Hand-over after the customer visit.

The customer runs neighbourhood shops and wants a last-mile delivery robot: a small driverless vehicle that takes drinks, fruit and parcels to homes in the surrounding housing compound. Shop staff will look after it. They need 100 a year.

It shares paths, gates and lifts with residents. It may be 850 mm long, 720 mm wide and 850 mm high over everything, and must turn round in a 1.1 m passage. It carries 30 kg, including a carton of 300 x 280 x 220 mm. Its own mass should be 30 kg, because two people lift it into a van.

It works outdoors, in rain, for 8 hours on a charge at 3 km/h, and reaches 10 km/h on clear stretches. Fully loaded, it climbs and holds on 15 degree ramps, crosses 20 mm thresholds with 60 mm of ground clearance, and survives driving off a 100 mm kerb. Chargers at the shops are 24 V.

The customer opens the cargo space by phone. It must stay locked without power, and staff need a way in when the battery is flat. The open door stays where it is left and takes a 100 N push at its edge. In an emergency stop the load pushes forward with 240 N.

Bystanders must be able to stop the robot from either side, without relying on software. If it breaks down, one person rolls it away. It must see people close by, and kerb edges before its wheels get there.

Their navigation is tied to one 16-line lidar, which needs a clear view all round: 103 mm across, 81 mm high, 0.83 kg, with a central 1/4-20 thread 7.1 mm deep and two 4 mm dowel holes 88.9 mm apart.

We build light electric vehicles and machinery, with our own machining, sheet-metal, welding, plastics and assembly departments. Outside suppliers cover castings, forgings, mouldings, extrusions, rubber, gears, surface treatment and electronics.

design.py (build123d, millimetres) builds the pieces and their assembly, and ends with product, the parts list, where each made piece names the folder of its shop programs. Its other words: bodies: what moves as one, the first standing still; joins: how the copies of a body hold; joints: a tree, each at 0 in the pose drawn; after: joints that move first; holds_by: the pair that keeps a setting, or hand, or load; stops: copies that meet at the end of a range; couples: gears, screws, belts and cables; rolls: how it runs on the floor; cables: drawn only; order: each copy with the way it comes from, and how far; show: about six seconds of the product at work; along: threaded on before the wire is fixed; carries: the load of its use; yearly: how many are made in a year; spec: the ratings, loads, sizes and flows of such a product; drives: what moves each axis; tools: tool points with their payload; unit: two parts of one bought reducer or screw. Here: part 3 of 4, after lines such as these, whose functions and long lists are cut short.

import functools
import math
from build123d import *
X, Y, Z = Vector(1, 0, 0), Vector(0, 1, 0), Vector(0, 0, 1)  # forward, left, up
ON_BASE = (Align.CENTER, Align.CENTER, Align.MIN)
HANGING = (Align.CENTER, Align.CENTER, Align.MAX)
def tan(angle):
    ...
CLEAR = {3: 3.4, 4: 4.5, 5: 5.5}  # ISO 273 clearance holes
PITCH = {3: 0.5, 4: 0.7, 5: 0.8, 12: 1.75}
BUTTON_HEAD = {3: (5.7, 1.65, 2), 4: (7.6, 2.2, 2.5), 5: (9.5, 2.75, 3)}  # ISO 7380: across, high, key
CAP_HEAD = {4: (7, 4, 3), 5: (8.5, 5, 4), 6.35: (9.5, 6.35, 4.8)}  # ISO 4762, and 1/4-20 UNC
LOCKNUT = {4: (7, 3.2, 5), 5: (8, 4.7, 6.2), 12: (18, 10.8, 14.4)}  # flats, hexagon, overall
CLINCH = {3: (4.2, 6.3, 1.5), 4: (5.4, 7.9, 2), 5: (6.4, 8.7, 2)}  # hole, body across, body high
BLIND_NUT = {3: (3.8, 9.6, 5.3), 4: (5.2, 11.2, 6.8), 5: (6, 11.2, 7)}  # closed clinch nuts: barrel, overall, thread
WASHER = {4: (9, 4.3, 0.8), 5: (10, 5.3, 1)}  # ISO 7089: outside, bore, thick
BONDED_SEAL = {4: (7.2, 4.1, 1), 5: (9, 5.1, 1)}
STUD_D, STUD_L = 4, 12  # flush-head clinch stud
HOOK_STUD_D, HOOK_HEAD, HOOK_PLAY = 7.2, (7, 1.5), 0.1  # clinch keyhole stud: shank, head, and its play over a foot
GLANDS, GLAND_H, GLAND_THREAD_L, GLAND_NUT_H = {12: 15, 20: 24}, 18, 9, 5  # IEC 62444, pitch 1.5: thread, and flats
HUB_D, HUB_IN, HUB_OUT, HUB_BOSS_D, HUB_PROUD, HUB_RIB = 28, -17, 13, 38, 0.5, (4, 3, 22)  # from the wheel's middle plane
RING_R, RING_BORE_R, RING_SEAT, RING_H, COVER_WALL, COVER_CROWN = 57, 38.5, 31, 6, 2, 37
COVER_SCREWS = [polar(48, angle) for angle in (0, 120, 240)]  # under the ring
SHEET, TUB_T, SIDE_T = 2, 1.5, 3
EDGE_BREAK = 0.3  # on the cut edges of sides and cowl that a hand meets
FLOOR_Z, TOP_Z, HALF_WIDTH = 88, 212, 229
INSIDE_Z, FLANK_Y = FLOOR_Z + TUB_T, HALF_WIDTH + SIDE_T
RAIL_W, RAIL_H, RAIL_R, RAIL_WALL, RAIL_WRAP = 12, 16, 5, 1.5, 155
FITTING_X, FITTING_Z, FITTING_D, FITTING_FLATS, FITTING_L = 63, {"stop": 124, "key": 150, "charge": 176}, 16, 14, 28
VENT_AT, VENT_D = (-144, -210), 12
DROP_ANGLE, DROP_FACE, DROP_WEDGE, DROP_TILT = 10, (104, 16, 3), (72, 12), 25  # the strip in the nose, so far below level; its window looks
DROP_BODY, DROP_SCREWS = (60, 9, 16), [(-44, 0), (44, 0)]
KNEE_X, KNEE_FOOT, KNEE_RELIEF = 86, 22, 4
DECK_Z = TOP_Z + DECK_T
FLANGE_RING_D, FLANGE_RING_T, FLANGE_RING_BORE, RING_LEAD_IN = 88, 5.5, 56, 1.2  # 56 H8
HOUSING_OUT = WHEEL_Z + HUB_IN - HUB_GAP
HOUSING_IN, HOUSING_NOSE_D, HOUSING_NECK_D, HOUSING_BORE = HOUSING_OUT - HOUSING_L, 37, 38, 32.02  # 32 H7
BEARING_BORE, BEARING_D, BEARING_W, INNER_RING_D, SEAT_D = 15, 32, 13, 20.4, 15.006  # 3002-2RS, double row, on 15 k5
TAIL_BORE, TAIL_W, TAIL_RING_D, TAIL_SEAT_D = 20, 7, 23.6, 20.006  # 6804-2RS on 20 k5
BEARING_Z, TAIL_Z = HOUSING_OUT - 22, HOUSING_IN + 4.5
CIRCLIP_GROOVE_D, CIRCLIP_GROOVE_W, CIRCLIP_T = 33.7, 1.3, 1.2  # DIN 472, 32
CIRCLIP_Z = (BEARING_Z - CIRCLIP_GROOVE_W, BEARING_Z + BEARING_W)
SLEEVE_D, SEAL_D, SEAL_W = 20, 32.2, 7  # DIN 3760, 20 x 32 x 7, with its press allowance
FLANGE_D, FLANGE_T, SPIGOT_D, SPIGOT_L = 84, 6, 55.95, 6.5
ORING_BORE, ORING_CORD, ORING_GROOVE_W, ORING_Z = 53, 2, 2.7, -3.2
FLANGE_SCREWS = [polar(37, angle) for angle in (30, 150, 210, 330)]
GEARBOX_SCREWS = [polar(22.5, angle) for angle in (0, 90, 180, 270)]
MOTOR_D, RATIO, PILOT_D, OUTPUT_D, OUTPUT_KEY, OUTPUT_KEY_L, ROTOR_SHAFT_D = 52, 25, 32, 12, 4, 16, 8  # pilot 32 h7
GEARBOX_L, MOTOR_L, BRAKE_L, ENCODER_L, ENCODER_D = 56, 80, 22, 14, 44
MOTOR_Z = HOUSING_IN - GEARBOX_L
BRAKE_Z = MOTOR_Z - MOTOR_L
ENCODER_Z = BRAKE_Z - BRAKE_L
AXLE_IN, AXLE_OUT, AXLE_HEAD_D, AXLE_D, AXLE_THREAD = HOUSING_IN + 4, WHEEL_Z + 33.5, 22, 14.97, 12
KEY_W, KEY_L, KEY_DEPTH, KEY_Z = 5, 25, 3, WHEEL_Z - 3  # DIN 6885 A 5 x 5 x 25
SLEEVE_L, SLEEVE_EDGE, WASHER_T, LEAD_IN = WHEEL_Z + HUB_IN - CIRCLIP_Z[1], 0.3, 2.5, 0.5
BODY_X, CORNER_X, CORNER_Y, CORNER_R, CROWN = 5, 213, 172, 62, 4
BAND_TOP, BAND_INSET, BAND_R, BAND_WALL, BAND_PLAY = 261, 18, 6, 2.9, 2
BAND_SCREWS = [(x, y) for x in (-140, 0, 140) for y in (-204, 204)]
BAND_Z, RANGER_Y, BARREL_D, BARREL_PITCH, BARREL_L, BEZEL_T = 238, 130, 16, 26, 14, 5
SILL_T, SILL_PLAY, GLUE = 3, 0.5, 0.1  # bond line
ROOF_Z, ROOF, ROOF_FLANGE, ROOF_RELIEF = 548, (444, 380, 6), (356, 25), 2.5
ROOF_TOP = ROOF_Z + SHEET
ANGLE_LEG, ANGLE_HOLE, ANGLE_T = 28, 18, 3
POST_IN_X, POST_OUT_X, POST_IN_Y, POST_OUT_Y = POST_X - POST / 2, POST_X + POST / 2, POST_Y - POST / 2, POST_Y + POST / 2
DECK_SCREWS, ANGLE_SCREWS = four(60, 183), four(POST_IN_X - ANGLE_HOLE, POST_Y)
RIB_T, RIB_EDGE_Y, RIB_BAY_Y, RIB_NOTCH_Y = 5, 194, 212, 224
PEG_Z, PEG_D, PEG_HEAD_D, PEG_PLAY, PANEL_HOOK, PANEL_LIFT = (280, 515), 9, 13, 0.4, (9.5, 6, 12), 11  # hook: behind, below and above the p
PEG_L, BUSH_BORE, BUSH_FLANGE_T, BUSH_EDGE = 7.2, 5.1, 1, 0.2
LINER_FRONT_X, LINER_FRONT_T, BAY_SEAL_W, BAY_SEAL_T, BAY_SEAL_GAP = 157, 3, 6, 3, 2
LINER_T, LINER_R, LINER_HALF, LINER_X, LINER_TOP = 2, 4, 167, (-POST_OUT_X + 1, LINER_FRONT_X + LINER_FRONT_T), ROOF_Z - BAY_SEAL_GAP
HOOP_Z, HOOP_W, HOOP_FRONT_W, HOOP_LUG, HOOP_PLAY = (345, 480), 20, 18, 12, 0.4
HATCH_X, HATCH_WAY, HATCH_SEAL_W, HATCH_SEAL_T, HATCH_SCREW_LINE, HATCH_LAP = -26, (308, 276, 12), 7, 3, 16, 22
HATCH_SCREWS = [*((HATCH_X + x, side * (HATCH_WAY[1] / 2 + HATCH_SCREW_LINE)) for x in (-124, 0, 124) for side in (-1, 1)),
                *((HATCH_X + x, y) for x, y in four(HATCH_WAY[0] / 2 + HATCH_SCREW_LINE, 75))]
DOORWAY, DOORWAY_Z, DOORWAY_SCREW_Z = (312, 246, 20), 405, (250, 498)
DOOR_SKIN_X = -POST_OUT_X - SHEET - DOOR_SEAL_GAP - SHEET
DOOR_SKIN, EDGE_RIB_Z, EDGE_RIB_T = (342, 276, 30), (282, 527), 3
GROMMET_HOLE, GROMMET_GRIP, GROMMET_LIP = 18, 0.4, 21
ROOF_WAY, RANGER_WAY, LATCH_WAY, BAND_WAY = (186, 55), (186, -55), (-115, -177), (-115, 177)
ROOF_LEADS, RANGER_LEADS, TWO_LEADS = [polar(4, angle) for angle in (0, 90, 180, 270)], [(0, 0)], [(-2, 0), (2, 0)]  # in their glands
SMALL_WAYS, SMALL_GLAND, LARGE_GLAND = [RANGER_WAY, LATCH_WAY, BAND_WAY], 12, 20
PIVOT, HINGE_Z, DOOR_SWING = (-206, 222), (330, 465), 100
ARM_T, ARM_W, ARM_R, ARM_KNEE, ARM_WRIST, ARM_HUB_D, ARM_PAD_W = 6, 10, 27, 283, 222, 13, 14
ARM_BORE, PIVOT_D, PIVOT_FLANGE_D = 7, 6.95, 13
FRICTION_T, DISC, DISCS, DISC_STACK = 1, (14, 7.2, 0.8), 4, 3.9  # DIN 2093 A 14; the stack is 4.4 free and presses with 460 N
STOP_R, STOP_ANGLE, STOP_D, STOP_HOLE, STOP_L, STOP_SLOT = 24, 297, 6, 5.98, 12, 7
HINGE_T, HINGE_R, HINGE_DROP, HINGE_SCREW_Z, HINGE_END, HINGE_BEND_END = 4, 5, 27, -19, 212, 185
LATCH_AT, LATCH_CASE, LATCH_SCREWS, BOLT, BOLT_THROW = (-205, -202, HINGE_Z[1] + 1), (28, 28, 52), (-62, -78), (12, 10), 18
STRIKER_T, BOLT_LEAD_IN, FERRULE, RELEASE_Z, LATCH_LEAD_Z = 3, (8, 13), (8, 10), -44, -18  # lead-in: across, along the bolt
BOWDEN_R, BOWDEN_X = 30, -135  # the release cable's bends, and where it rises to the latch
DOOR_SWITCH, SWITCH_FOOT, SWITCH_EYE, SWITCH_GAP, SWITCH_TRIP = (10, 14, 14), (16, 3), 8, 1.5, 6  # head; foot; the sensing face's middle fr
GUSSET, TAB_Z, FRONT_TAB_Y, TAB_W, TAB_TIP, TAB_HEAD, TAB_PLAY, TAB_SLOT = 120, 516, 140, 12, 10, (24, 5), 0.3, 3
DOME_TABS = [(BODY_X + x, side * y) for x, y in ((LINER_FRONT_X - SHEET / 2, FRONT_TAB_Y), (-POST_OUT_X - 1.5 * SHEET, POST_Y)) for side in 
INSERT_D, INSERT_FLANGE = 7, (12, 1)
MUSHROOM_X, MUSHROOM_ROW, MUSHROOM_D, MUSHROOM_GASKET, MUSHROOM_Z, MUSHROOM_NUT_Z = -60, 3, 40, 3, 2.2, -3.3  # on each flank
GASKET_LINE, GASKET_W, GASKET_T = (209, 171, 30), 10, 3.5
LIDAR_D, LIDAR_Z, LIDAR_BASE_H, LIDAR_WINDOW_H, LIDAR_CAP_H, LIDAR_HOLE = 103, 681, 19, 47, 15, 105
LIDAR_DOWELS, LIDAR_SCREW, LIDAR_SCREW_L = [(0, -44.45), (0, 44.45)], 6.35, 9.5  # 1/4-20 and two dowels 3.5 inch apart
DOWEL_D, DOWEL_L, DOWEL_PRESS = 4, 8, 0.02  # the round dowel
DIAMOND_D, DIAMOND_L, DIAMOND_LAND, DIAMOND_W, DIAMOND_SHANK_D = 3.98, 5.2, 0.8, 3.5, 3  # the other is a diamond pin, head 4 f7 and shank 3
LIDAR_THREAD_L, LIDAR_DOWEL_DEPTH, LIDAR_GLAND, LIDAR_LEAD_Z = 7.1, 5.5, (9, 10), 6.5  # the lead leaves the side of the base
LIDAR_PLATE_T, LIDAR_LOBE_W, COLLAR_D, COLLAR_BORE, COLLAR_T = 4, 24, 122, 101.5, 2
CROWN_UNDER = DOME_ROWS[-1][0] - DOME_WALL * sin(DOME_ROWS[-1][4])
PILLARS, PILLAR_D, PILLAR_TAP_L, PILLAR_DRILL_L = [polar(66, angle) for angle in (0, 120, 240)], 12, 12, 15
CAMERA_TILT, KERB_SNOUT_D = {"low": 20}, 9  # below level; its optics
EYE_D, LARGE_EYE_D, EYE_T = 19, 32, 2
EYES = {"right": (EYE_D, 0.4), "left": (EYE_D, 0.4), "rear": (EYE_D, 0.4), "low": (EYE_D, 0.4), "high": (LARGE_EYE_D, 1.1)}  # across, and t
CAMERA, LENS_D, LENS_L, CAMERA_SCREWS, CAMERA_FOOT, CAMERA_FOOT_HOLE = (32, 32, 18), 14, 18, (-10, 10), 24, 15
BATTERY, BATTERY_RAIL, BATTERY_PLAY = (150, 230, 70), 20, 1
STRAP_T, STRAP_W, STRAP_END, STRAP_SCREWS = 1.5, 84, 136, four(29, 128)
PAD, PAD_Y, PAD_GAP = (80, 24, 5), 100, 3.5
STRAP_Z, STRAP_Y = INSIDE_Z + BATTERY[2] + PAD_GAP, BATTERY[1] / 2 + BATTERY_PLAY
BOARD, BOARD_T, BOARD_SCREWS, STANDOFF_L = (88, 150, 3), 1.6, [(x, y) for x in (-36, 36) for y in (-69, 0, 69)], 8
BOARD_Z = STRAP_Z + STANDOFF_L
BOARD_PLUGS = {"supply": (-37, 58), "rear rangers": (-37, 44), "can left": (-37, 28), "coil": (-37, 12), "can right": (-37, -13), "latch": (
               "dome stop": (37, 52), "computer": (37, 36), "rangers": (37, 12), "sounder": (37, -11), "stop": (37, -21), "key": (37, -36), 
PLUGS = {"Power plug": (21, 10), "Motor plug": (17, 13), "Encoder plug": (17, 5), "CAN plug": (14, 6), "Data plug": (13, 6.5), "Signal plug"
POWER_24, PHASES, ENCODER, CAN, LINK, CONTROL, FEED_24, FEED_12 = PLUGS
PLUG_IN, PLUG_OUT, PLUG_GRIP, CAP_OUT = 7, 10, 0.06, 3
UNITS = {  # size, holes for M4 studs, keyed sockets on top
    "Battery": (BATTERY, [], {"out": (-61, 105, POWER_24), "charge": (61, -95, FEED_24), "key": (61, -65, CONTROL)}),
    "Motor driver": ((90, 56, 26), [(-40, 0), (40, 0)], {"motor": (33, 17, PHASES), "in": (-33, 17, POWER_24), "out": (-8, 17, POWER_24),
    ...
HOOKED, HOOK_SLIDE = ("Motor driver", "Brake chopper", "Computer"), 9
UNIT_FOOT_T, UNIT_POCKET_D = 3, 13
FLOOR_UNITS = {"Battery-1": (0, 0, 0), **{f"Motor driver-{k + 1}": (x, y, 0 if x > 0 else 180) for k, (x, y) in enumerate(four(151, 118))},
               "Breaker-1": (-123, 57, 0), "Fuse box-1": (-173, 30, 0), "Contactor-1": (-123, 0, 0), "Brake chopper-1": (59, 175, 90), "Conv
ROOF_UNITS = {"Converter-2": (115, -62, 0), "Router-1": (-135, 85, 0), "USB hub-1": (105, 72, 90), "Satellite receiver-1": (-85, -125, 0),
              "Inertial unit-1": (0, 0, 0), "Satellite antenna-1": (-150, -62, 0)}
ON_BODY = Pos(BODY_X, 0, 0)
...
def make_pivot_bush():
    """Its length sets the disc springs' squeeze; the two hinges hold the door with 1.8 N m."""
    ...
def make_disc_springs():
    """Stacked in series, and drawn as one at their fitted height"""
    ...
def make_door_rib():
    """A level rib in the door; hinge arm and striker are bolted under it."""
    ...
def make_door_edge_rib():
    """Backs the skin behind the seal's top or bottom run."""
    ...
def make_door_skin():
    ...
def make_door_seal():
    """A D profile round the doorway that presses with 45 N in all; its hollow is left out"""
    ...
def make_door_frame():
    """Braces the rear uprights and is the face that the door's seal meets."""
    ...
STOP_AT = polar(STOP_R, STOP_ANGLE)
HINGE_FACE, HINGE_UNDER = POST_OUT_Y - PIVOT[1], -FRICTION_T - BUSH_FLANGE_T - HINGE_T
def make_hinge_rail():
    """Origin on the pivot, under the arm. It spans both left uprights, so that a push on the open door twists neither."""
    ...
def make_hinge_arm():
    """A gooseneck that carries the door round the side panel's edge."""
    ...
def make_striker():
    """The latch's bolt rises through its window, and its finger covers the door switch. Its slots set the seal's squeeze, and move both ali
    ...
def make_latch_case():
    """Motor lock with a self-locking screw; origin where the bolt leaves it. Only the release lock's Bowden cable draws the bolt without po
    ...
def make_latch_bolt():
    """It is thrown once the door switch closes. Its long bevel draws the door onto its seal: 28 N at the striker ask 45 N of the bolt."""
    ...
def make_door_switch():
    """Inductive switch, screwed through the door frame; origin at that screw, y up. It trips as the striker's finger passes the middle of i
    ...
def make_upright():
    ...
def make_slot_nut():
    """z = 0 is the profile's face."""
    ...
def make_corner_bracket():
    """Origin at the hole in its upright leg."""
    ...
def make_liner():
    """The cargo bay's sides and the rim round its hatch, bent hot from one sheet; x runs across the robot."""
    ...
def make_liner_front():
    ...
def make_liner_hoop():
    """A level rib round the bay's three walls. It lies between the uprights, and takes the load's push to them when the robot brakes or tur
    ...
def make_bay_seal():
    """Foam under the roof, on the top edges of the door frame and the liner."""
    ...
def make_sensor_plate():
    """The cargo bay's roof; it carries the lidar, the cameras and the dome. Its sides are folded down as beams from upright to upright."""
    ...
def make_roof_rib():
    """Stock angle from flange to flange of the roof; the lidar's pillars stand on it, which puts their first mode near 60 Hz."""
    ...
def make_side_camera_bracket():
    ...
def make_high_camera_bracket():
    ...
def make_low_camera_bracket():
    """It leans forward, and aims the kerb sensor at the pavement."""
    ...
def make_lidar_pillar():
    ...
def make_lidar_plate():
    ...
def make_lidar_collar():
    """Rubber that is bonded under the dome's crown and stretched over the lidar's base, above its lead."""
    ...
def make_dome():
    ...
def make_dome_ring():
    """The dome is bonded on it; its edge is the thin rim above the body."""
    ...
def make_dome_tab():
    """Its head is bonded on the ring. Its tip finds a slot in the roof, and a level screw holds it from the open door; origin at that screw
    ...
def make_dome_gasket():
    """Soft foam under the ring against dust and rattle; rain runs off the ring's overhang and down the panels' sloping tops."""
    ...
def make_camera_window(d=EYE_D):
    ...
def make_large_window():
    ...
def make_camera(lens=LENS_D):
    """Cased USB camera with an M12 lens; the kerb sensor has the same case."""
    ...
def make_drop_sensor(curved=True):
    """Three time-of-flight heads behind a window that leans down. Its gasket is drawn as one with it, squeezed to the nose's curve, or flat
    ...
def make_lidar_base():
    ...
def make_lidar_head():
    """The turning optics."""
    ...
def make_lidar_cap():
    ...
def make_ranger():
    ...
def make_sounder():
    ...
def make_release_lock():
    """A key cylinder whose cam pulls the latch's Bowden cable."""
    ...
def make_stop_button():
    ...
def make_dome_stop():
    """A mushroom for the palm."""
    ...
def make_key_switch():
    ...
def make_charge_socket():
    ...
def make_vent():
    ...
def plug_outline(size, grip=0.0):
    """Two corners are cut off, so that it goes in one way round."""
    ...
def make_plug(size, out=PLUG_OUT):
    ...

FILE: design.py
def make_unit(name):
    (length, width, height), holes, sockets = UNITS[name]
    with BuildPart() as unit:
        if name == "Satellite antenna":
            Cylinder(length / 2, height, align=ON_BASE)
            fillet(unit.edges().group_by(Axis.Z)[-1], 9)
        else:
            Box(length, width, height, align=ON_BASE)
            fillet(unit.edges().filter_by(Axis.Z), 4)
        with Locations((0, 0, height)):
            if name == "Computer":  # cooling fins
                with Locations((12, 0)), GridLocations(0, 8, 1, 18):
                    Box(68, 5, 12, align=HANGING, mode=Mode.SUBTRACT)
            if name in ("Motor driver", "Converter"):
                with GridLocations(0, 5, 1, 4):
                    Box(length, 3, 6, align=HANGING, mode=Mode.SUBTRACT)
            if name == "Brake chopper":
                with Locations((17, 0)), GridLocations(6, 0, 6, 1):
                    Box(3.5, width, 14, align=HANGING, mode=Mode.SUBTRACT)
            if name == "Fuse box":  # blade fuses
                with Locations(*[(11, y) for _, y, _ in list(sockets.values())[1:]]):
                    Box(18, 5, 9, align=ON_BASE)
            if name == "Breaker":  # reset button
                with Locations((-10, 0)):
                    Cylinder(5, 6, align=ON_BASE)
            if name == "Router":  # stub antennas
                with Locations((-30, -24), (-10, 24)):
                    Cylinder(5, 45, align=ON_BASE)
        for x, y, size in sockets.values():
            extrude(plug_outline(size).translate((x, y, height)), -PLUG_IN, mode=Mode.SUBTRACT)
        for x, y in holes:
            for d, z in ((CLEAR[4], 0), (UNIT_POCKET_D, UNIT_FOOT_T)):
                with BuildSketch(Plane.XY.offset(z)):
                    if name in HOOKED:  # slotted feet; the far ones are open
                        SlotCenterPoint((x + HOOK_SLIDE / 2, y), (x, y), d)
                    else:
                        with Locations((x, y)):
                            Circle(d / 2)
                extrude(amount=height, mode=Mode.SUBTRACT)
    return unit.part


def make_grommet(sheet, d=0, leads=()):
    """Seals round each cable and grips it; without leads it is a blanking plug."""
    with BuildPart() as grommet:
        h, lip = (GROMMET_HOLE + GROMMET_GRIP) / 2, GROMMET_LIP / 2
        revolve(half_section([(0, -2), (lip, -2), (lip, 0), (h, 0), (h, sheet), (lip, sheet), (lip, sheet + 2), (0, sheet + 2)]), Axis.Z)
        for at in leads:
            with Locations(at):
                Hole(d / 2)
    return grommet.part


def make_gland(size, d, leads):
    """Its gasket seals on the deck, and its cap squeezes the insert round each cable, well above any water there."""
    with BuildPart() as gland:
        extrude(hexagon(GLANDS[size]), 4)
        Cylinder(GLANDS[size] / 2 - 0.3, GLAND_H, align=ON_BASE)
        fillet(gland.edges().group_by(Axis.Z)[-1], 3)
        Cylinder(size / 2, GLAND_THREAD_L, align=HANGING)
        with Locations(*leads):
            Hole(d / 2)
    return gland.part


# ================================================================ Fasteners

def hexagon(flats, z=0.0):
    with BuildSketch(Plane.XY.offset(z)) as outline:
        RegularPolygon(flats / 2, 6, major_radius=False)
    return outline.sketch


@functools.cache
def button_screw(d, length):
    across, high, key = BUTTON_HEAD[d]
    with BuildPart() as screw:
        revolve(half_section([(0, -length), (0.38 * d, -length), (d / 2, 0.12 * d - length), (d / 2, 0), (across / 2, 0), (across / 2, 0.15 * high), (0.45 * across, 0.4 * high), (0.2 * across + 0.2, high), (0, high)]), Axis.Z)
        extrude(hexagon(key, high), -0.6 * high, mode=Mode.SUBTRACT)
    return screw.part


@functools.cache
def cap_screw(d, length):
    across, high, key = CAP_HEAD[d]
    with BuildPart() as screw:
        revolve(half_section([(0, -length), (0.38 * d, -length), (d / 2, 0.12 * d - length), (d / 2, 0), (across / 2, 0), (across / 2, 0.9 * high), (0.45 * across, high), (0, high)]), Axis.Z)
        extrude(hexagon(key, high), -0.55 * high, mode=Mode.SUBTRACT)
    return screw.part


@functools.cache
def hex_nut(d, flats, high, overall=0):
    with BuildPart() as nut:
        extrude(hexagon(flats), high)
        if overall:
            Cylinder(0.46 * flats, overall, align=ON_BASE)
        Hole(d / 2)
    return nut.part


@functools.cache
def clinch_nut(d):
    shank, across, high = CLINCH[d]
    with BuildPart() as nut:
        revolve(half_section([(d / 2, -0.9), (shank / 2, -0.9), (shank / 2, 0), (across / 2, 0), (across / 2, high), (d / 2, high)]), Axis.Z)
    return nut.part


@functools.cache
def blind_nut(d):
    (shank, across, high), (barrel, overall, deep) = CLINCH[d], BLIND_NUT[d]
    with BuildPart() as nut:
        revolve(half_section([(d / 2, -0.9), (shank / 2, -0.9), (shank / 2, 0), (across / 2, 0), (across / 2, high), (barrel / 2, high), (barrel / 2, overall - 0.9),
                              (0, overall - 0.9), (0, deep + 1), (0.4 * d, deep), (0.4 * d, deep - 0.9), (d / 2, deep - 0.9)]), Axis.Z)
    return nut.part


@functools.cache
def dowel(d, length, edge=0.3):
    with BuildPart() as pin:
        Cylinder(d / 2, length, align=ON_BASE)
        chamfer(pin.edges().filter_by(GeomType.CIRCLE), edge)
    return pin.part


def make_diamond_pin():
    """Clocks the lidar, and is captive under it. It is pressed in to its shoulder with its two lands square to the line between the dowels, whose distance may then be 0.18 off either way."""
    with BuildPart() as pin:
        Cylinder(DIAMOND_D / 2, DIAMOND_L, align=ON_BASE)
        chamfer(pin.edges().group_by(Axis.Z)[-1], LEAD_IN)
        with BuildSketch():
            half = [(DIAMOND_D / 2, DIAMOND_LAND / 2), (0, DIAMOND_W / 2), (-DIAMOND_D / 2, DIAMOND_LAND / 2)]
            Polygon(*half, *[(-x, -y) for x, y in half], align=None)
        extrude(amount=DIAMOND_L, mode=Mode.INTERSECT)
        Cylinder(DIAMOND_SHANK_D / 2, LIDAR_PLATE_T, align=HANGING)
        chamfer(pin.edges().group_by(Axis.Z)[0], EDGE_BREAK)
    return pin.part


def make_insert():
    """Pressed into the liner's front from behind, so that the screw draws its flange against the wall."""
    with BuildPart() as insert:
        Cylinder(INSERT_D / 2, LINER_FRONT_T, align=HANGING)
        with Locations((0, 0, -LINER_FRONT_T)):
            Cylinder(INSERT_FLANGE[0] / 2, INSERT_FLANGE[1], align=HANGING)
        Hole(2.5)
    return insert.part


def make_stud():
    with BuildPart() as stud:
        Cylinder(STUD_D / 2, STUD_L, align=ON_BASE)
        chamfer(stud.edges().group_by(Axis.Z)[-1], 0.45)
    return stud.part


def make_hook_stud():
    """Clinched in the floor from below; a unit's slotted foot slides under its head."""
    shank, (head, high), under = HOOK_STUD_D / 2, HOOK_HEAD, TUB_T + UNIT_FOOT_T + HOOK_PLAY
    with BuildPart() as stud:
        revolve(half_section([(0, 0), (shank, 0), (shank, TUB_T), (STUD_D / 2, TUB_T), (STUD_D / 2, under), (head / 2 - 0.4, under), (head / 2, under + 0.4), (head / 2, under + high), (0, under + high)]), Axis.Z)
    return stud.part


def make_set_screw():
    with BuildPart() as screw:
        Cylinder(2, (AXLE_HEAD_D - OUTPUT_D) / 2, align=HANGING)
        chamfer(screw.edges().filter_by(GeomType.CIRCLE), 0.45)
        extrude(hexagon(2), -2, mode=Mode.SUBTRACT)
    return screw.part


# ================================================================ Harness

def socket_place(copy, name):
    size, _, sockets = UNITS[kind(copy)]
    return UNIT_AT[copy] * Pos(*sockets[name][:2], size[2])


PLUGGED = []  # (unit, socket) of every plug, in the order of the leads


def plug(copy, name):
    """The back of the plug in that socket."""
    PLUGGED.append((copy, name))
    return socket_place(copy, name).position + Z * PLUG_OUT


def header(name, side=0):
    """On that socket of the board; two leads share a socket side by side."""
    return Vector(*BOARD_PLUGS[name], BOARD_Z + BOARD_T + 7) + Y * 2.5 * side

def lead(d, finish, *corners, radius=None):
    """A cable through these corners, each rounded to that radius, or to over three diameters."""
    corners = [Vector(c) for c in corners]
    ways = [(b - a).normalized() for a, b in zip(corners, corners[1:])]
    through = [(corners[0], ways[0])]
    for corner, into, out in zip(corners[1:], ways, ways[1:]):
        reach = (radius or 3.4 * d) * tan(into.get_angle(out) / 2)
        through += [(corner - into * reach, into), (corner + out * reach, out)]
    through.append((corners[-1], ways[-1]))
    return {"d": d, "finish": finish, "through": [["chassis", [round(v, 2) for v in at], [round(v, 3) for v in way]] for at, way in through]}


def arch(d, finish, start, end, height, *via):
    """A cable that rises from one end, runs level and comes down on the other."""
    return lead(d, finish, start, *[(x, y, height) for x, y in ((start.X, start.Y), *via, (end.X, end.Y))], end)


def over(point, height):
    return point.X, point.Y, height


def passing(way, offset, low, high):
    """The two corners of a cable's upright run through a gland."""
    return [(way[0] + BODY_X + offset[0], way[1] + offset[1], z) for z in (low, high)]


def barrel(fitting, side, back=0):
    return (ON_BODY * fitting * Pos(side * BARREL_PITCH / 2, 0, -BARREL_L - back)).position


def flank(name, back=0):
    return Vector(FITTING_X, FITTING_L - FLANK_Y + back, FITTING_Z[name])


def stop_tail(place, side=0, back=0):
    """Behind a dome button; two leads share it side by side."""
    return (place * Pos(3 * side, 0, MUSHROOM_Z - FITTING_L - back)).position


def camera_lead(name, side, *via):
    start, out = ((CAMERA_AT[name] * Pos(side * (CAMERA[0] / 2 + run), 0, CAMERA[2] / 2)).position for run in (0, 16))
    end = plug("USB hub-1", name)
    return lead(3, DATA, start, out, *via, over(end, via[-1][2]), end)


def harness():
    cables = [
        arch(6, POWER, plug("Battery-1", "out"), plug("Breaker-1", "in"), 194),
        arch(6, POWER, plug("Breaker-1", "out"), plug("Fuse box-1", "in"), 163),
        arch(6, POWER, plug("Fuse box-1", "drives"), plug("Contactor-1", "in"), 183),
        arch(6, POWER, plug("Motor driver-2", "out"), plug("Brake chopper-1", "bus"), 160),
        arch(4, POWER, plug("Fuse box-1", "converter"), plug("Converter-1", "in"), 158, (-203, 0), (-203, -45)),
        arch(4, POWER, plug("Converter-1", "out"), plug("Computer-1", "power"), 168, (-100, -82), (85, -82)),
        arch(3, POWER, plug("Fuse box-1", "board"), header("supply"), 202),
        arch(3, SIGNAL, header("coil"), plug("Contactor-1", "coil"), 193),
        arch(3, DATA, header("computer"), plug("Computer-1", "can"), 193),
        lead(3, DATA, start := DROP_AT.position - DROP_WAY * DROP_BODY[2], out := start - DROP_WAY * 20, over(out, 186), (230, 0, 186), over(end := plug("Computer-1", "drop"), 186), end),
        lead(3, DATA, start := TAIL_AT.position + X * DROP_BODY[2], out := start + X * 14, (out.X, 160, 165), (90, 126, 165), (90, (end := plug("Computer-1", "tail")).Y, 165), over(end, 165), end),
        lead(4, POWER, flank("charge"), flank("charge", 30), (FITTING_X, -135, 196), over(end := plug("Battery-1", "charge"), 196), end),
        lead(3, SIGNAL, flank("key") + X * 3, flank("key", 14) + X * 3, (86, -160, 165), (86, -65, 186), over(end := plug("Battery-1", "key"), 186), end),
        lead(3, SIGNAL, flank("key") - X * 3, flank("key", 14) - X * 3, (42, -160, 165), (42, -145, 198), (46, -70, 198), over(end := header("key"), 198), end),
        lead(3, SIGNAL, flank("stop"), flank("stop", 24), (52, -165, 140), (52, -160, 199), (52, -50, 199), over(end := header("stop"), 199), end),
    ]
    for side, front, rear in (("right", "Motor driver-1", "Motor driver-3"), ("left", "Motor driver-2", "Motor driver-4")):
        cables += [arch(6, POWER, plug("Contactor-1", side), plug(rear, "in"), 174), arch(6, POWER, plug(rear, "out"), plug(front, "in"), 184),
                   arch(4, DATA, header("can " + side), plug(rear, "can in"), 199), arch(4, DATA, start := plug(rear, "can out"), plug(front, "can in"), 191, (-105, start.Y - 20))]
    for k, (drive, wheel) in enumerate(zip(DRIVES, WHEELS), 1):  # from the tail, so that they pass the port
        driver, side = f"Motor driver-{k}", 1 if "left" in wheel else -1
        for d, finish, x, height, end in ((6, MOTOR, 15, 175, plug(driver, "motor")), (4, DATA, -9, 158, plug(driver, "encoder")), (3, SIGNAL, 3, 205 + side * 2, header(wheel.split()[0] + " brakes", side))):
            start, out = ((drive * Pos(side * x, 0, ENCODER_Z - ENCODER_L - run)).position for run in (0, 3.5 * d))
            cables.append(lead(d, finish, start, out, over(out, height), over(end, height), end))
    latch_lead, ferrule = (Vector(LATCH_AT) + (BODY_X + LATCH_CASE[0] / 2 + out, 0, z) for out, z in ((0, LATCH_LEAD_Z), (FERRULE[1], RELEASE_Z)))
    switch, clear = (SWITCH_AT * Pos(0, SWITCH_FOOT[0] / 2, SWITCH_EYE + 2)).position, DECK_Z + GLAND_H + 13  # clear: where a cable turns over a gland
    cables += [
        lead(3, SIGNAL, start := header("latch", -1), over(start, 195), *passing(LATCH_WAY, TWO_LEADS[1], 195, 285), (-105, latch_lead.Y, 325), (-105, latch_lead.Y, latch_lead.Z), latch_lead),
        lead(3, SIGNAL, start := header("latch", 1), over(start, 191), *passing(LATCH_WAY, TWO_LEADS[0], 191, 285), (-115, -194, 320), (-115, -194, 355), (switch.X, -194, 355), over(switch, 385), switch),
        lead(4, SIGNAL, barrel(RELEASE, 1), barrel(RELEASE, 1, 32), (-214, -58, 224), (-214, -207, 224), (BOWDEN_X, -198, 224), (BOWDEN_X, -182, 275),
             (BOWDEN_X, ferrule.Y, 360), (BOWDEN_X, ferrule.Y, ferrule.Z), ferrule, radius=BOWDEN_R),  # the Bowden cable
        lead(3, SIGNAL, start := header("sounder"), over(start, 191), (-10, 90, 191), *passing(BAND_WAY, TWO_LEADS[1], 191, clear), barrel(SOUNDER, 1, 22), barrel(SOUNDER, 1)),
        lead(3, DATA, start := header("rangers"), over(start, 195), *passing(RANGER_WAY, RANGER_LEADS[0], 195, clear), barrel(RANGERS[0], -1, 36), barrel(RANGERS[0], -1)),
        lead(3, DATA, start := header("rear rangers"), over(start, 195), *passing(BAND_WAY, TWO_LEADS[0], 195, clear), (-135, 200, BAND_Z), (-203, 200, BAND_Z), (-221, 180, BAND_Z),
             barrel(RANGERS[3], -1, 20), barrel(RANGERS[3], -1)),
        *[lead(3, DATA, barrel(RANGERS[k], 1), barrel(RANGERS[k], 1, back), barrel(RANGERS[k + 1], -1, back), barrel(RANGERS[k + 1], -1)) for k, back in ((0, 18), (1, 18), (3, 24))],
        lead(3, DATA, barrel(RANGERS[2], 1), barrel(RANGERS[2], 1, 20), (231, 180, BAND_Z), (213, 200, BAND_Z), barrel(RANGERS[5], -1, 14), barrel(RANGERS[5], -1)),
        lead(3, DATA, barrel(RANGERS[4], 1), barrel(RANGERS[4], 1, 20), (-221, -180, BAND_Z), (-203, -206, BAND_Z), barrel(RANGERS[6], -1, 14), barrel(RANGERS[6], -1)),
        lead(4, POWER, start := plug("Fuse box-1", "roof"), over(start, 170), (-150, 85, 178), (130, 85, 178), *passing(ROOF_WAY, ROOF_LEADS[0], 178, 616), (165, -50, 616), over(end := plug("Converter-2", "in"), 616), end),
        lead(4, DATA, start := plug("Computer-1", "ethernet"), over(start, 170), *passing(ROOF_WAY, ROOF_LEADS[3], 170, 610), over(end := plug("Router-1", "ethernet"), 610), end),
        lead(4, DATA, start := plug("Computer-1", "usb"), over(start, 186), *passing(ROOF_WAY, ROOF_LEADS[1], 186, 602), over(end := plug("USB hub-1", "computer"), 602), end),
        lead(4, SIGNAL, start := header("dome stop"), over(start, 194), *passing(ROOF_WAY, ROOF_LEADS[2], 194, 592), (160, 120, 592), (100, 155, 590), (40, 150, 590), (35, 90, 590), (-60, 95, 590),
             stop_tail(MUSHROOMS[0], -1, 16), stop_tail(MUSHROOMS[0], -1)),  # with slack to lift the dome
        lead(3, SIGNAL, stop_tail(MUSHROOMS[0], 1), stop_tail(MUSHROOMS[0], 1, 16), (-130, 100, 660), (-130, -100, 660),
             stop_tail(MUSHROOMS[1], 0, 16), stop_tail(MUSHROOMS[1])),  # behind the lidar, so that it lifts off with the dome
        arch(3, POWER, plug("Converter-2", "out"), plug("Router-1", "power"), 606),
        arch(3, POWER, plug("Converter-2", "spare"), plug("USB hub-1", "power"), 597, (152, -25), (152, 25)),
        arch(3, DATA, plug("Inertial unit-1", "usb"), plug("USB hub-1", "inertial"), 595),
        arch(3, DATA, plug("Satellite receiver-1", "usb"), plug("USB hub-1", "receiver"), 600, (-10, -95), (35, -70), (45, 20)),
        lead(3, SIGNAL, start := UNIT_AT["Satellite antenna-1"].position + (0, -35, 6), start - Y * 16, over(start - Y * 16, 592), over(end := plug("Satellite receiver-1", "antenna"), 592), end),
        lead(5, DATA, start := Vector(-LIDAR_D / 2 - LIDAR_GLAND[1], 0, LIDAR_Z + LIDAR_LEAD_Z), start - X * 20, over(start - X * 20, 630), over(end := plug("Router-1", "lidar"), 630), end),
        camera_lead("left", -1, (70, 135, 620)), camera_lead("right", 1, (84, -120, 622), (84, 30, 622)),
        camera_lead("rear", 1, (-60, -30, 642), (10, -20, 642)), camera_lead("high", 1, (135, 60, 635)), camera_lead("low", 1, (160, 40, 592)),
    ]
    return cables


POWER, MOTOR, SIGNAL, DATA = "red plastic", "orange plastic", "black plastic", "grey plastic"
CABLES = harness()
PLUGS_IN = {size: [(copy, name) for copy, name in PLUGGED if UNITS[kind(copy)][2][name][2] == size] for size in PLUGS}
CAPPED = ("Motor driver-1", "out")  # the one power socket that takes no lead
CAN_ENDS = [("Motor driver-1", "can out"), ("Motor driver-2", "can out")]  # the bus ends at the two front drivers


# ================================================================ Assembly

def on_drives(shape, *places):
    return [drive * place * shape for drive in DRIVES for place in places or [Pos()]]


def on_hubs(shape, *places):
    return [hub * place * shape for hub in HUBS for place in places or [Pos()]]


def at_z(*heights):
    return [Pos(0, 0, z) for z in heights]


def upward(shape, points, z):
    return [Pos(x, y, z) * shape for x, y in points]


def downward(shape, points, z):
    return [Pos(x, y, z) * FLIP * shape for x, y in points]


def seated(shape, seats, thickness=0):
    return [seat * Pos(0, 0, thickness) * shape for seat in seats]


def plugs(size):
    return seated(make_plug(size), [socket_place(*socket) for socket in PLUGS_IN[size]])


def units(name):
    unit = make_unit(name)
    return [place * unit for copy, place in UNIT_AT.items() if kind(copy) == name]


def across(x, y, z):
    """A flat piece whose outline lies in y and z, and whose thickness runs forward from x."""
    return ON_BODY * Plane.YZ.offset(x).location * Pos(y, z)


if __name__ == "__main__":
    hinges = [ON_BODY * Pos(*PIVOT, z) for z in HINGE_Z]
    ends = [Rot(0, 0, 0), Rot(0, 0, 180)]
    assembly = Compound(children=[
        Pos(0, 0, FLOOR_Z) * make_floor(),  # Floor-1
        make_cowl(),  # Cowl-1
        Plane.XZ.offset(HALF_WIDTH).location * make_right_side(),  # Right side-1
        Plane.XZ.offset(-FLANK_Y).location * make_left_side(),  # Left side-1
        *[Pos(0, side * (FLANK_Y + RAIL_W / 2)) * make_edge_rail() for side in (-1, 1)],  # Edge rail
        *[end * Pos(BATTERY[0] / 2 + BATTERY_PLAY, 0, INSIDE_Z) * make_battery_rail() for end in ends],  # Battery rail
        *[end * Plane.YZ.offset(x).location * make_knee() for end in ends for x in (KNEE_X, -KNEE_X - SHEET)],  # Knee
        *[ON_BODY * end * Plane.YZ.offset(x).location * make_upright_knee() for end in ends for x in (POST_OUT_X - SHEET, -POST_OUT_X)],  # Upright knee
        *on_drives(make_flange_ring(), *at_z(-FLANGE_RING_T)),  # Flange ring
        *upward(make_stud(), unit_studs(FLOOR_UNITS), FLOOR_Z),  # Floor stud
        *upward(make_hook_stud(), unit_studs(FLOOR_UNITS, hooks=True), FLOOR_Z),  # Hook stud
        *on_drives(blind_nut(5), *[Pos(x, y, -FLANGE_RING_T - SIDE_T) * FLIP for x, y in FLANGE_SCREWS]),  # Flange nut
        *downward(clinch_nut(5), STRAP_SCREWS, FLOOR_Z),  # Strap nut
        *downward(blind_nut(5), shifted(DECK_SCREWS + ANGLE_SCREWS), TOP_Z - TUB_T),  # Deck nut
        *downward(blind_nut(4), shifted(BAND_SCREWS), TOP_Z - TUB_T),  # Band nut
        Pos(*VENT_AT, FLOOR_Z) * FLIP * make_vent(),  # Vent-1
        Pos(*VENT_AT, INSIDE_Z) * hex_nut(VENT_D, GLANDS[VENT_D], GLAND_NUT_H),  # Vent nut-1
        *seated(blind_nut(3), [seat * FLIP for seat in DROP_SEATS], TUB_T + 0.08),  # Nose nut
        DROP_AT * make_drop_sensor(),  # Drop sensor-1
        *seated(button_screw(3, 8), DROP_SEATS, DROP_FACE[2]),  # Nose screw
        *seated(blind_nut(3), [seat * FLIP for seat in TAIL_SEATS], TUB_T),  # Tail nut
        TAIL_AT * make_drop_sensor(False),  # Tail sensor-1
        *seated(button_screw(3, 8), TAIL_SEATS, DROP_FACE[2]),  # Tail screw
        facing(flank("stop", -FITTING_L), -Y) * make_stop_button(),  # Stop button-1
        facing(flank("key", -FITTING_L), -Y) * make_key_switch(),  # Key switch-1
        facing(flank("charge", -FITTING_L), -Y) * make_charge_socket(),  # Charge socket-1
        *[facing(flank(name, SIDE_T - FITTING_L), Y) * hex_nut(FITTING_D, 19, 3) for name in FITTING_Z],  # Panel nut

        *on_drives(make_bearing_housing()),  # Bearing housing
        *on_drives(make_o_ring(), *at_z(ORING_Z)),  # O-ring
        *on_drives(make_axle()),  # Axle
        *on_drives(make_ring(INNER_RING_D, BEARING_BORE, BEARING_W), *at_z(BEARING_Z)),  # Inner ring
        *on_drives(make_outer_ring(INNER_RING_D, BEARING_W, 2.5), *at_z(BEARING_Z)),  # Outer ring
        *on_drives(make_ring(TAIL_RING_D, TAIL_BORE, TAIL_W), *at_z(TAIL_Z)),  # Tail inner ring
        *on_drives(make_outer_ring(TAIL_RING_D, TAIL_W, 1.5), *at_z(TAIL_Z)),  # Tail outer ring
        *on_drives(make_circlip(), *at_z(*(z + (CIRCLIP_GROOVE_W - CIRCLIP_T) / 2 for z in CIRCLIP_Z))),  # Circlip
        *on_drives(make_seal_sleeve(), *at_z(CIRCLIP_Z[1])),  # Seal sleeve
        *on_drives(make_shaft_seal(), *at_z(HOUSING_OUT - SEAL_W)),  # Shaft seal
        *on_drives(make_key(), Pos(BEARING_BORE / 2 - KEY_DEPTH, 0, KEY_Z)),  # Key
        *on_drives(make_set_screw(), SET_SCREW),  # Set screw
        *on_drives(make_gearbox_case(), *at_z(HOUSING_IN)),  # Gearbox case
        *on_drives(make_gearbox_output(), *at_z(HOUSING_IN)),  # Gearbox output
        *on_drives(make_motor_stator(), *at_z(MOTOR_Z)),  # Motor stator
        *on_drives(make_motor_rotor(), *at_z(MOTOR_Z)),  # Motor rotor
        *on_drives(make_brake(), *at_z(BRAKE_Z)),  # Brake
        *on_drives(make_ring(42, ROTOR_SHAFT_D, 4), *at_z(BRAKE_Z - 4.2)),  # Brake disc
        *on_drives(make_encoder(), *at_z(ENCODER_Z)),  # Encoder
        *on_drives(make_ring(32, ROTOR_SHAFT_D, 2), *at_z(ENCODER_Z - 7)),  # Encoder disc
        *on_drives(make_ring(*BONDED_SEAL[4]), *[Pos(x, y, FLANGE_T) for x, y in GEARBOX_SCREWS]),  # Gearbox washer
        *on_drives(cap_screw(4, 55), *[Pos(x, y, FLANGE_T + BONDED_SEAL[4][2]) for x, y in GEARBOX_SCREWS]),  # Gearbox screw
        *on_drives(cap_screw(5, 20), *[Pos(x, y, FLANGE_T) for x, y in FLANGE_SCREWS]),  # Flange screw
        *on_hubs(make_tyre()),  # Tyre
        *on_hubs(make_rim()),  # Rim
        *on_hubs(make_wheel_hub()),  # Wheel hub
        *on_hubs(make_ring(24, 13, WASHER_T), *at_z(HUB_OUT)),  # Wheel washer
        *on_hubs(hex_nut(AXLE_THREAD, *LOCKNUT[AXLE_THREAD]), *at_z(HUB_OUT + WASHER_T)),  # Wheel nut
        *on_hubs(make_hub_cover()),  # Hub cover
        *on_hubs(button_screw(4, 10), *[Pos(x, y, RING_SEAT) for x, y in COVER_SCREWS]),  # Cover screw
        *on_hubs(make_hub_ring(), *at_z(RING_SEAT)),  # Hub ring

        *units("Battery"),  # Battery
        *upward(make_battery_pad(), [(0, -PAD_Y), (0, PAD_Y)], STRAP_Z - PAD[2]),  # Battery pad
        Location((0, 0, INSIDE_Z), (0, 0, 90)) * make_battery_strap(),  # Battery strap-1
        *upward(button_screw(5, 20), STRAP_SCREWS, INSIDE_Z + STRAP_T),  # Strap screw
        *upward(make_ring(CLINCH[3][0], 3, STANDOFF_L), BOARD_SCREWS, STRAP_Z),  # Standoff
        Pos(0, 0, BOARD_Z) * make_control_board(),  # Control board-1
        *upward(button_screw(3, 6), BOARD_SCREWS, BOARD_Z + BOARD_T),  # Board screw
        *units("Motor driver"),  # Motor driver
        *units("Breaker"),  # Breaker
        *units("Fuse box"),  # Fuse box
        *units("Contactor"),  # Contactor
        *units("Brake chopper"),  # Brake chopper
        *units("Converter"),  # Converter
        *units("Computer"),  # Computer
        *upward(hex_nut(4, *LOCKNUT[4]), unit_studs(FLOOR_UNITS), INSIDE_Z + UNIT_FOOT_T),  # Floor nut
        *plugs(POWER_24),  # Power plug
        *plugs(PHASES),  # Motor plug
        *plugs(ENCODER),  # Encoder plug
        *plugs(CAN),  # CAN plug
        *plugs(LINK),  # Data plug
        *plugs(CONTROL),  # Signal plug
        *plugs(FEED_24),  # Feed plug
        *plugs(FEED_12),  # Low-volt plug
        socket_place(*CAPPED) * make_plug(POWER_24, CAP_OUT),  # Socket cap-1
        *seated(make_plug(CAN), [socket_place(*socket) for socket in CAN_ENDS]),  # CAN terminator

        ON_BODY * Pos(0, 0, TOP_Z) * make_deck(),  # Deck-1
        *downward(blind_nut(4), shifted(HATCH_SCREWS), TOP_Z),  # Hatch nut
        ON_BODY * Pos(*ROOF_WAY, DECK_Z) * make_gland(LARGE_GLAND, 4, ROOF_LEADS),  # Deck gland-1
        ON_BODY * Pos(*RANGER_WAY, DECK_Z) * make_gland(SMALL_GLAND, 3, RANGER_LEADS),  # Ranger gland-1
        *upward(make_gland(SMALL_GLAND, 3, TWO_LEADS), shifted([LATCH_WAY, BAND_WAY]), DECK_Z),  # Flank gland
        ON_BODY * Pos(*ROOF_WAY, TOP_Z) * FLIP * hex_nut(LARGE_GLAND, GLANDS[LARGE_GLAND], GLAND_NUT_H),  # Large gland nut-1
        *downward(hex_nut(SMALL_GLAND, GLANDS[SMALL_GLAND], GLAND_NUT_H), shifted(SMALL_WAYS), TOP_Z),  # Gland nut
        *upward(button_screw(5, 10), shifted(DECK_SCREWS), DECK_Z),  # Deck screw
        *upward(make_upright(), shifted(POSTS), DECK_Z),  # Upright
        *downward(make_ring(*BONDED_SEAL[5]), shifted(POSTS), TOP_Z),  # Foot washer
        *downward(button_screw(5, 12), shifted(POSTS), TOP_Z - BONDED_SEAL[5][2]),  # Foot screw
        *seated(make_slot_nut(), SLOT_NUT_SEATS),  # Slot nut
        *seated(make_corner_bracket(), ANGLE_SEATS),  # Corner bracket
        *seated(button_screw(5, 8), ANGLE_SEATS, ANGLE_T),  # Corner screw
        *upward(button_screw(5, 12), shifted(ANGLE_SCREWS), DECK_Z + ANGLE_T),  # Through screw
        ON_BODY * make_band(),  # Band-1
        *upward(button_screw(4, 10), shifted(BAND_SCREWS), TOP_Z + BAND_WALL),  # Band screw
        *seated(make_ranger(), [ON_BODY * place for place in RANGERS]),  # Ranger
        ON_BODY * SOUNDER * make_sounder(),  # Sounder-1
        ON_BODY * RELEASE * make_release_lock(),  # Release lock-1
        *seated(button_screw(3, 6), [ON_BODY * place * FLIP for place in BAND_FITTINGS], BAND_WALL),  # Bezel screw
        ON_BODY * Pos(0, 0, BAND_TOP - SILL_T) * make_sill(),  # Sill-1
        ON_BODY * make_band_seal(),  # Band seal-1
        across(-POST_OUT_X - SHEET, 0, 0) * make_door_frame(),  # Door frame-1
        across(-POST_OUT_X - SHEET, *SERVICE_WAY) * make_grommet(SHEET),  # Blanking plug-1
        *seated(make_ring(*WASHER[5]), DOORWAY_SEATS, SHEET),  # Frame washer
        *seated(button_screw(5, 8), DOORWAY_SEATS, SHEET + WASHER[5][2]),  # Frame screw
        ON_BODY * Location((0, 0, DECK_Z), (0, 0, -90)) * make_liner(),  # Liner-1
        across(LINER_FRONT_X, 0, DECK_Z + LINER_T) * make_liner_front(),  # Liner front-1
        *seated(make_liner_hoop(), [ON_BODY * place for place in at_z(*HOOP_Z)]),  # Liner hoop
        ON_BODY * Pos(0, 0, DECK_Z + LINER_T) * make_hatch(),  # Hatch-1
        ON_BODY * Pos(0, 0, DECK_Z + LINER_T - HATCH_SEAL_T) * make_hatch_seal(),  # Hatch seal-1
        *upward(button_screw(4, 10), shifted(HATCH_SCREWS), DECK_Z + LINER_T + SHEET),  # Hatch screw

        *seated(make_side_panel(), [ON_BODY * end for end in ends[::-1]]),  # Side panel
        *seated(make_side_rib(), [ON_BODY * end * Plane.YZ.offset(x).location for end in ends[::-1] for x in (RIB_FLOAT - POST_IN_X, POST_IN_X - RIB_FLOAT - RIB_T)]),  # Side rib
        ON_BODY * make_front_panel(),  # Front panel-1
        *seated(make_front_rib(), [ON_BODY * Plane.XZ.offset(y).location for y in (POST_IN_Y - RIB_FLOAT - RIB_T, RIB_FLOAT - POST_IN_Y)]),  # Front rib
        *seated(make_peg(), [seat * Pos(0, 0, PEG_L) * FLIP for seat in PEG_SEATS]),  # Peg
        *seated(button_screw(5, 12), PEG_SEATS, PEG_L),  # Peg screw
        *seated(make_hinge_rail(), hinges),  # Hinge rail
        *seated(make_ring(*WASHER[5]), HINGE_SEATS, HINGE_T),  # Hinge washer
        *seated(button_screw(5, 10), HINGE_SEATS, HINGE_T + WASHER[5][2]),  # Hinge screw
        *seated(make_pivot_bush(), hinges, HINGE_UNDER + HINGE_T),  # Pivot bush
        *seated(make_ring(PIVOT_FLANGE_D, ARM_BORE + 0.1, FRICTION_T), [hinge * place for place in at_z(-FRICTION_T, ARM_T) for hinge in hinges]),  # Friction washer
        *seated(make_disc_springs(), hinges, ARM_T + FRICTION_T),  # Disc springs
        *seated(make_ring(*WASHER[5]), hinges, ARM_T + FRICTION_T + DISC_STACK),  # Pivot washer
        *seated(button_screw(5, 25), hinges, ARM_T + FRICTION_T + DISC_STACK + WASHER[5][2]),  # Pivot screw
        *seated(hex_nut(5, *LOCKNUT[5]), [hinge * FLIP for hinge in hinges], -HINGE_UNDER),  # Pivot nut
        ON_BODY * Pos(LATCH_AT) * make_latch_case(),  # Latch case-1
        ON_BODY * Pos(LATCH_AT) * make_latch_bolt(),  # Latch bolt-1
        *seated(button_screw(5, 8), LATCH_SEATS, 3),  # Latch screw
        SWITCH_AT * make_door_switch(),  # Door switch-1
        SWITCH_AT * Pos(0, 0, SWITCH_FOOT[1]) * button_screw(5, 10),  # Switch screw-1
        ON_BODY * make_door(),  # Door-1
        *seated(make_door_rib(), [ON_BODY * place for place in at_z(*HINGE_Z)], ARM_T),  # Door rib
        *seated(make_door_edge_rib(), [ON_BODY * place for place in at_z(*EDGE_RIB_Z)]),  # Door edge rib
        across(DOOR_SKIN_X, 0, DOORWAY_Z) * make_door_skin(),  # Door skin-1
        across(DOOR_SKIN_X + SHEET, 0, DOORWAY_Z) * make_door_seal(),  # Door seal-1
        *seated(make_hinge_arm(), hinges),  # Hinge arm

        *seated(dowel(STOP_D, STOP_L), [hinge * Pos(*STOP_AT) for hinge in hinges], ARM_T - STOP_L),  # Stop pin
        ON_BODY * Pos(0, 0, STRIKER_Z) * make_striker(),  # Striker-1
        *seated(button_screw(4, 20), [place * FLIP for place in ARM_BOLTS]),  # Arm bolt
        *seated(button_screw(4, 16), [place * FLIP for place in STRIKER_BOLTS], STRIKER_T - ARM_T),  # Striker bolt
        *seated(make_ring(*WASHER[4]), ARM_BOLTS + STRIKER_BOLTS, ARM_T + RIB_T),  # Door washer
        *seated(hex_nut(4, *LOCKNUT[4]), ARM_BOLTS + STRIKER_BOLTS, ARM_T + RIB_T + WASHER[4][2]),  # Door nut

        Pos(0, 0, ROOF_Z) * make_sensor_plate(),  # Sensor plate-1
        *upward(make_stud(), unit_studs(ROOF_UNITS) + RIB_STUDS, ROOF_Z),  # Roof stud
        *seated(make_roof_rib(), ROOF_RIBS),  # Roof rib
        ON_BODY * Pos(0, 0, ROOF_Z - BAY_SEAL_T) * make_bay_seal(),  # Bay seal-1
        ON_BODY * Pos(*ROOF_WAY, ROOF_Z) * make_grommet(SHEET, 4, ROOF_LEADS),  # Roof grommet-1
        *upward(button_screw(5, 12), shifted(POSTS), ROOF_TOP),  # Roof screw
        *units("Router"),  # Router
        *units("USB hub"),  # USB hub
        *units("Satellite receiver"),  # Satellite receiver
        *units("Satellite antenna"),  # Satellite antenna
        *units("Inertial unit"),  # Inertial unit
        *upward(hex_nut(4, *LOCKNUT[4]), unit_studs(ROOF_UNITS), ROOF_TOP + UNIT_FOOT_T),  # Unit nut
        *upward(hex_nut(4, *LOCKNUT[4]), RIB_STUDS, ROOF_TOP + SHEET),  # Rib nut
        *seated(make_side_camera_bracket(), map(camera_foot, ("right", "left", "rear"))),  # Side camera bracket
        camera_foot("high") * make_high_camera_bracket(),  # High camera bracket-1
        camera_foot("low") * make_low_camera_bracket(),  # Low camera bracket-1
        *upward(clinch_nut(3), CAMERA_FEET, ROOF_TOP + SHEET),  # Bracket nut
        *downward(button_screw(3, 6), CAMERA_FEET, ROOF_Z),  # Bracket screw
        *seated(make_camera(), list(CAMERA_AT.values())[:-1]),  # Camera
        CAMERA_AT["low"] * make_camera(KERB_SNOUT_D),  # Kerb sensor-1
        *seated(button_screw(3, 6), [place * Pos(x, 0) * FLIP for place in CAMERA_AT.values() for x in CAMERA_SCREWS], SHEET),  # Camera screw
        *upward(make_lidar_pillar(), PILLARS, ROOF_TOP + SHEET),  # Lidar pillar
        *downward(button_screw(5, 12), PILLARS, ROOF_Z),  # Pillar screw
        Pos(0, 0, LIDAR_Z - LIDAR_PLATE_T) * make_lidar_plate(),  # Lidar plate-1
        *upward(button_screw(5, 12), PILLARS, LIDAR_Z),  # Plate screw
        Pos(*LIDAR_DOWELS[0], LIDAR_Z - LIDAR_PLATE_T) * dowel(DOWEL_D, DOWEL_L),  # Lidar dowel-1
        Pos(*LIDAR_DOWELS[1], LIDAR_Z) * make_diamond_pin(),  # Diamond pin-1
        Pos(0, 0, LIDAR_Z) * make_lidar_base(),  # Lidar base-1
        Pos(0, 0, LIDAR_Z + LIDAR_BASE_H + 0.1) * make_lidar_head(),  # Lidar head-1
        Pos(0, 0, LIDAR_Z + LIDAR_BASE_H) * make_ring(LIDAR_D - 1, LIDAR_D - 6, LIDAR_WINDOW_H),  # Lidar window-1
        Pos(0, 0, LIDAR_Z + LIDAR_BASE_H + LIDAR_WINDOW_H) * make_lidar_cap(),  # Lidar cap-1
        Pos(0, 0, LIDAR_Z - LIDAR_PLATE_T) * FLIP * cap_screw(LIDAR_SCREW, LIDAR_SCREW_L),  # Lidar screw-1
        Pos(0, 0, CROWN_UNDER - COLLAR_T) * make_lidar_collar(),  # Lidar collar-1
        make_dome(),  # Dome-1
        Pos(0, 0, ROOF_TOP) * make_dome_ring(),  # Dome ring-1
        Pos(0, 0, ROOF_TOP - GASKET_T) * make_dome_gasket(),  # Dome gasket-1
        *[eye(name) * Pos(0, 0, -EYE_T - depth) * make_camera_window() for name, (d, depth) in EYES.items() if d == EYE_D],  # Camera window
        eye("high") * Pos(0, 0, -EYE_T - EYES["high"][1]) * make_large_window(),  # Large window-1
        *seated(make_dome_stop(), MUSHROOMS, MUSHROOM_Z),  # Dome stop
        *seated(make_ring(26, FITTING_D, MUSHROOM_GASKET), MUSHROOMS, MUSHROOM_Z - MUSHROOM_GASKET),  # Stop gasket
        *seated(hex_nut(FITTING_D, 19, 3), [place * Pos(0, 0, MUSHROOM_NUT_Z) * FLIP for place in MUSHROOMS]),  # Panel nut
        *seated(make_dome_tab(), [facing((x, y, TAB_Z), X * y) for x, y in DOME_TABS], -SHEET / 2),  # Dome tab
        *seated(make_insert(), DOME_SEATS[:2]),  # Dome insert
        *seated(button_screw(5, 8), DOME_SEATS, SHEET),  # Dome screw
    ])


# ================================================================ Product

def made(material, finish, *names, **more):
    return {name: {"folder": name.lower().replace(" ", "_"), "material": material, "finish": finish, **more} for name in names}


def standard(size, *names):
    return {name: {"bought": size} for name in names}


def bought(name, material, finish, grams, threads=(), **more):
    return {"bought": name, "material": material, "finish": finish, "grams": grams, **({"threads": list(threads)} if threads else {}), **more}


def thread(d, start, end, pitch=None, male=False):
    return {"male": male, "d": d, "pitch": pitch or PITCH[d], "from": list(start), "to": list(end)}


def tapped(d, points, z0, z1):
    return [thread(d, (x, y, z0), (x, y, z1)) for x, y in points]


def copies(name, last, first=1):
    return [f"{name}-{k}" for k in range(first, last + 1)]


def share(name, each, k):
    """The k-th set of so many copies."""
    return copies(name, each * k, each * (k - 1) + 1)


def put(what, way=Z, travel=30):
    return {"put": [what] if isinstance(what, str) else list(what), "from": [round(v, 4) for v in way], "travel": travel}


def group(name, first, *steps):
    return {"group": name, "steps": [{"put": [first]}, *steps]}


def way_of(place):
    return place.z_axis.direction


def screwed(name, seats, height=None):
    """One step for each way from which these screws go in; with height, only those at that height."""
    ways = {}
    for k, seat in enumerate(seats, 1):
        if height in (None, round(seat.position.Z)):
            ways.setdefault(tuple(round(v, 4) for v in way_of(seat)), []).append(f"{name}-{k}")
    return [put(names, way, 12) for way, names in ways.items()]


def plugs_of(held):
    return [f"{name}-{k}" for name, sockets in PLUGS_IN.items() for k, (copy, _) in enumerate(sockets, 1) if copy in held]


def hooked_in(copy):
    """It is carried out at the height of the battery's top, lowered short of its place, and pushed under its hook studs."""
    back = -UNIT_AT[copy].x_axis.direction
    return through_the_top([copy], back * HOOK_SLIDE, Z * (BATTERY[2] + 2), back * 55)


def through_the_top(what, *moves):
    return {"put": list(what), "path": [*([round(v, 4) for v in move] for move in moves), [0, 0, 130]]}


GEARMOTOR = "brushless servo gearmotor 24 V 315 W 6700 rpm, planetary gearbox 25:1, holding brake 1 N m with economiser, Hall sensors and encoder, leads at the tail"
GEARMOTOR_PARTS = ["Gearbox case", "Gearbox output", "Motor stator", "Motor rotor", "Brake", "Brake disc", "Encoder", "Encoder disc"]
WHEEL, LIDAR = "pneumatic wheel 240 x 60, aluminium hub with a keyed 15 bore", "16-line lidar 12 V 8 W with its brushless spin motor, 5 to 20 Hz"
WHEEL_BEARING = "double-row angular contact ball bearing 3002-2RS, 15 x 32 x 13, C0 5.4 kN"
LATCH = "motor lock 24 V 0.5 A, tapered bolt with 18 mm throw, self-locking screw drive 120 N, with its driver, bolt switch and Bowden override"
DOME_STOP = "mushroom stop button 16 mm, head 40, latching, 24 V 3 A, normally closed, IP65 with panel gasket and keyed plug"
LIDAR_PARTS = ["Lidar base-1", "Lidar head-1", "Lidar window-1", "Lidar cap-1"]
LIDAR_PINS = ["Lidar dowel-1", "Diamond pin-1"]
DOOR_RIBS = copies("Door rib", 2) + copies("Door edge rib", 2)
DOOR_PARTS = ["Door-1", "Door skin-1", "Door seal-1", "Striker-1", *DOOR_RIBS, *copies("Hinge arm", 2), *copies("Stop pin", 2), *copies("Arm bolt", 4), *copies("Striker bolt", 2),
              *copies("Door washer", 6), *copies("Door nut", 6)]
WINDOWS = [*copies("Camera window", 4), "Large window-1"]
FLOOR_STUDS, ROOF_STUDS = copies("Floor stud", len(unit_studs(FLOOR_UNITS))), copies("Roof stud", len(unit_studs(ROOF_UNITS) + RIB_STUDS))
BRACKETS, LOOKERS = [*copies("Side camera bracket", 3), "High camera bracket-1", "Low camera bracket-1"], [*copies("Camera", 4), "Kerb sensor-1"]
HOOK_STUDS = copies("Hook stud", len(unit_studs(FLOOR_UNITS, hooks=True)))
GLAND_THREAD = {size: [thread(size, (0, 0, 0), (0, 0, -GLAND_THREAD_L), 1.5, True)] for size in GLANDS}
BARREL_THREAD = [thread(FITTING_D, (0, 0, 0), (0, 0, -FITTING_L), 1, True)]
ALUMINIUM, BAR, STEEL, BLACK, YELLOW = "aluminium 5052-H32", "aluminium 6061-T6", "steel C45", "#202226 paint", "#ffb400 paint"
MOTOR_TORQUE, MOTOR_PEAK, MOTOR_RPM, GEAR_EFFICIENCY, PAYLOAD = 0.45, 0.95, 6700, 0.89, 30


def drive_steps(k):
    out = way_of(DRIVES[k - 1])
    return [
        group(f"axle {k}", f"Axle-{k}", put([f"Inner ring-{k}", f"Outer ring-{k}"], out, 80)),
        group(f"drive {k}", f"Bearing housing-{k}", put(f"Circlip-{2 * k - 1}", out, 30), put(f"@axle {k}", out, 70), put(f"Circlip-{2 * k}", out, 65),
              put([f"Tail inner ring-{k}", f"Tail outer ring-{k}"], -out, 20),  # pressed by its inner ring, with the axle's end on the anvil
              put(f"Shaft seal-{k}", out, 65), put(f"Seal sleeve-{k}", out, 65), put(f"Key-{k}", X, 10), put(f"O-ring-{k}", -out, 45),
              put([f"{name}-{k}" for name in GEARMOTOR_PARTS], -out, 25), put(share("Gearbox washer", 4, k), out, 35), put(share("Gearbox screw", 4, k), out, 60),
              put(f"Set screw-{k}", way_of(DRIVES[k - 1] * SET_SCREW), 25)),
        put(f"@drive {k}", out, 225), put(share("Flange screw", 4, k), out, 25),
    ]


def hung(panel, ribs, out):
    """A panel comes in raised and drops on its pegs; the roof then locks it."""
    return [group(panel.lower(), panel, put(ribs, -out, 60)), {"put": ["@" + panel.lower()], "path": [[0, 0, PANEL_LIFT], list(out * 90)]}]


def wheel_steps(k):
    out = way_of(DRIVES[k - 1])
    return [put([f"Tyre-{k}", f"Rim-{k}", f"Wheel hub-{k}"], out, 70), put(f"Wheel washer-{k}", out, 25), put(f"Wheel nut-{k}", out, 25), put(f"Hub cover-{k}", out, 15),
            put(share("Cover screw", 3, k), out, 15), put(f"Hub ring-{k}", out, 12)]


ORDER = [
    {"put": ["Floor-1"]}, put(copies("Strap nut", 4), -Z, 5), put(FLOOR_STUDS + HOOK_STUDS, -Z, 15), put(copies("Battery rail", 2)),
    group("cowl", "Cowl-1", put(copies("Deck nut", 8) + copies("Band nut", 6), -Z, 5), put(copies("Nose nut", 2), -DROP_WAY, 5), put(copies("Tail nut", 2), X, 5)), put("@cowl", Y, 470),
    put(copies("Knee", 2), Y, 60), put(copies("Knee", 4, 3), -Y, 60), put(copies("Upright knee", 2), Y, 65), put(copies("Upright knee", 4, 3), -Y, 65),
    group("right side", "Right side-1", put(["Flange ring-1", "Flange ring-3"], -Y)), put("@right side", -Y),
    group("left side", "Left side-1", put(["Flange ring-2", "Flange ring-4"], Y)), put("@left side", Y),
    put("Edge rail-1", -Y), put("Edge rail-2", Y),
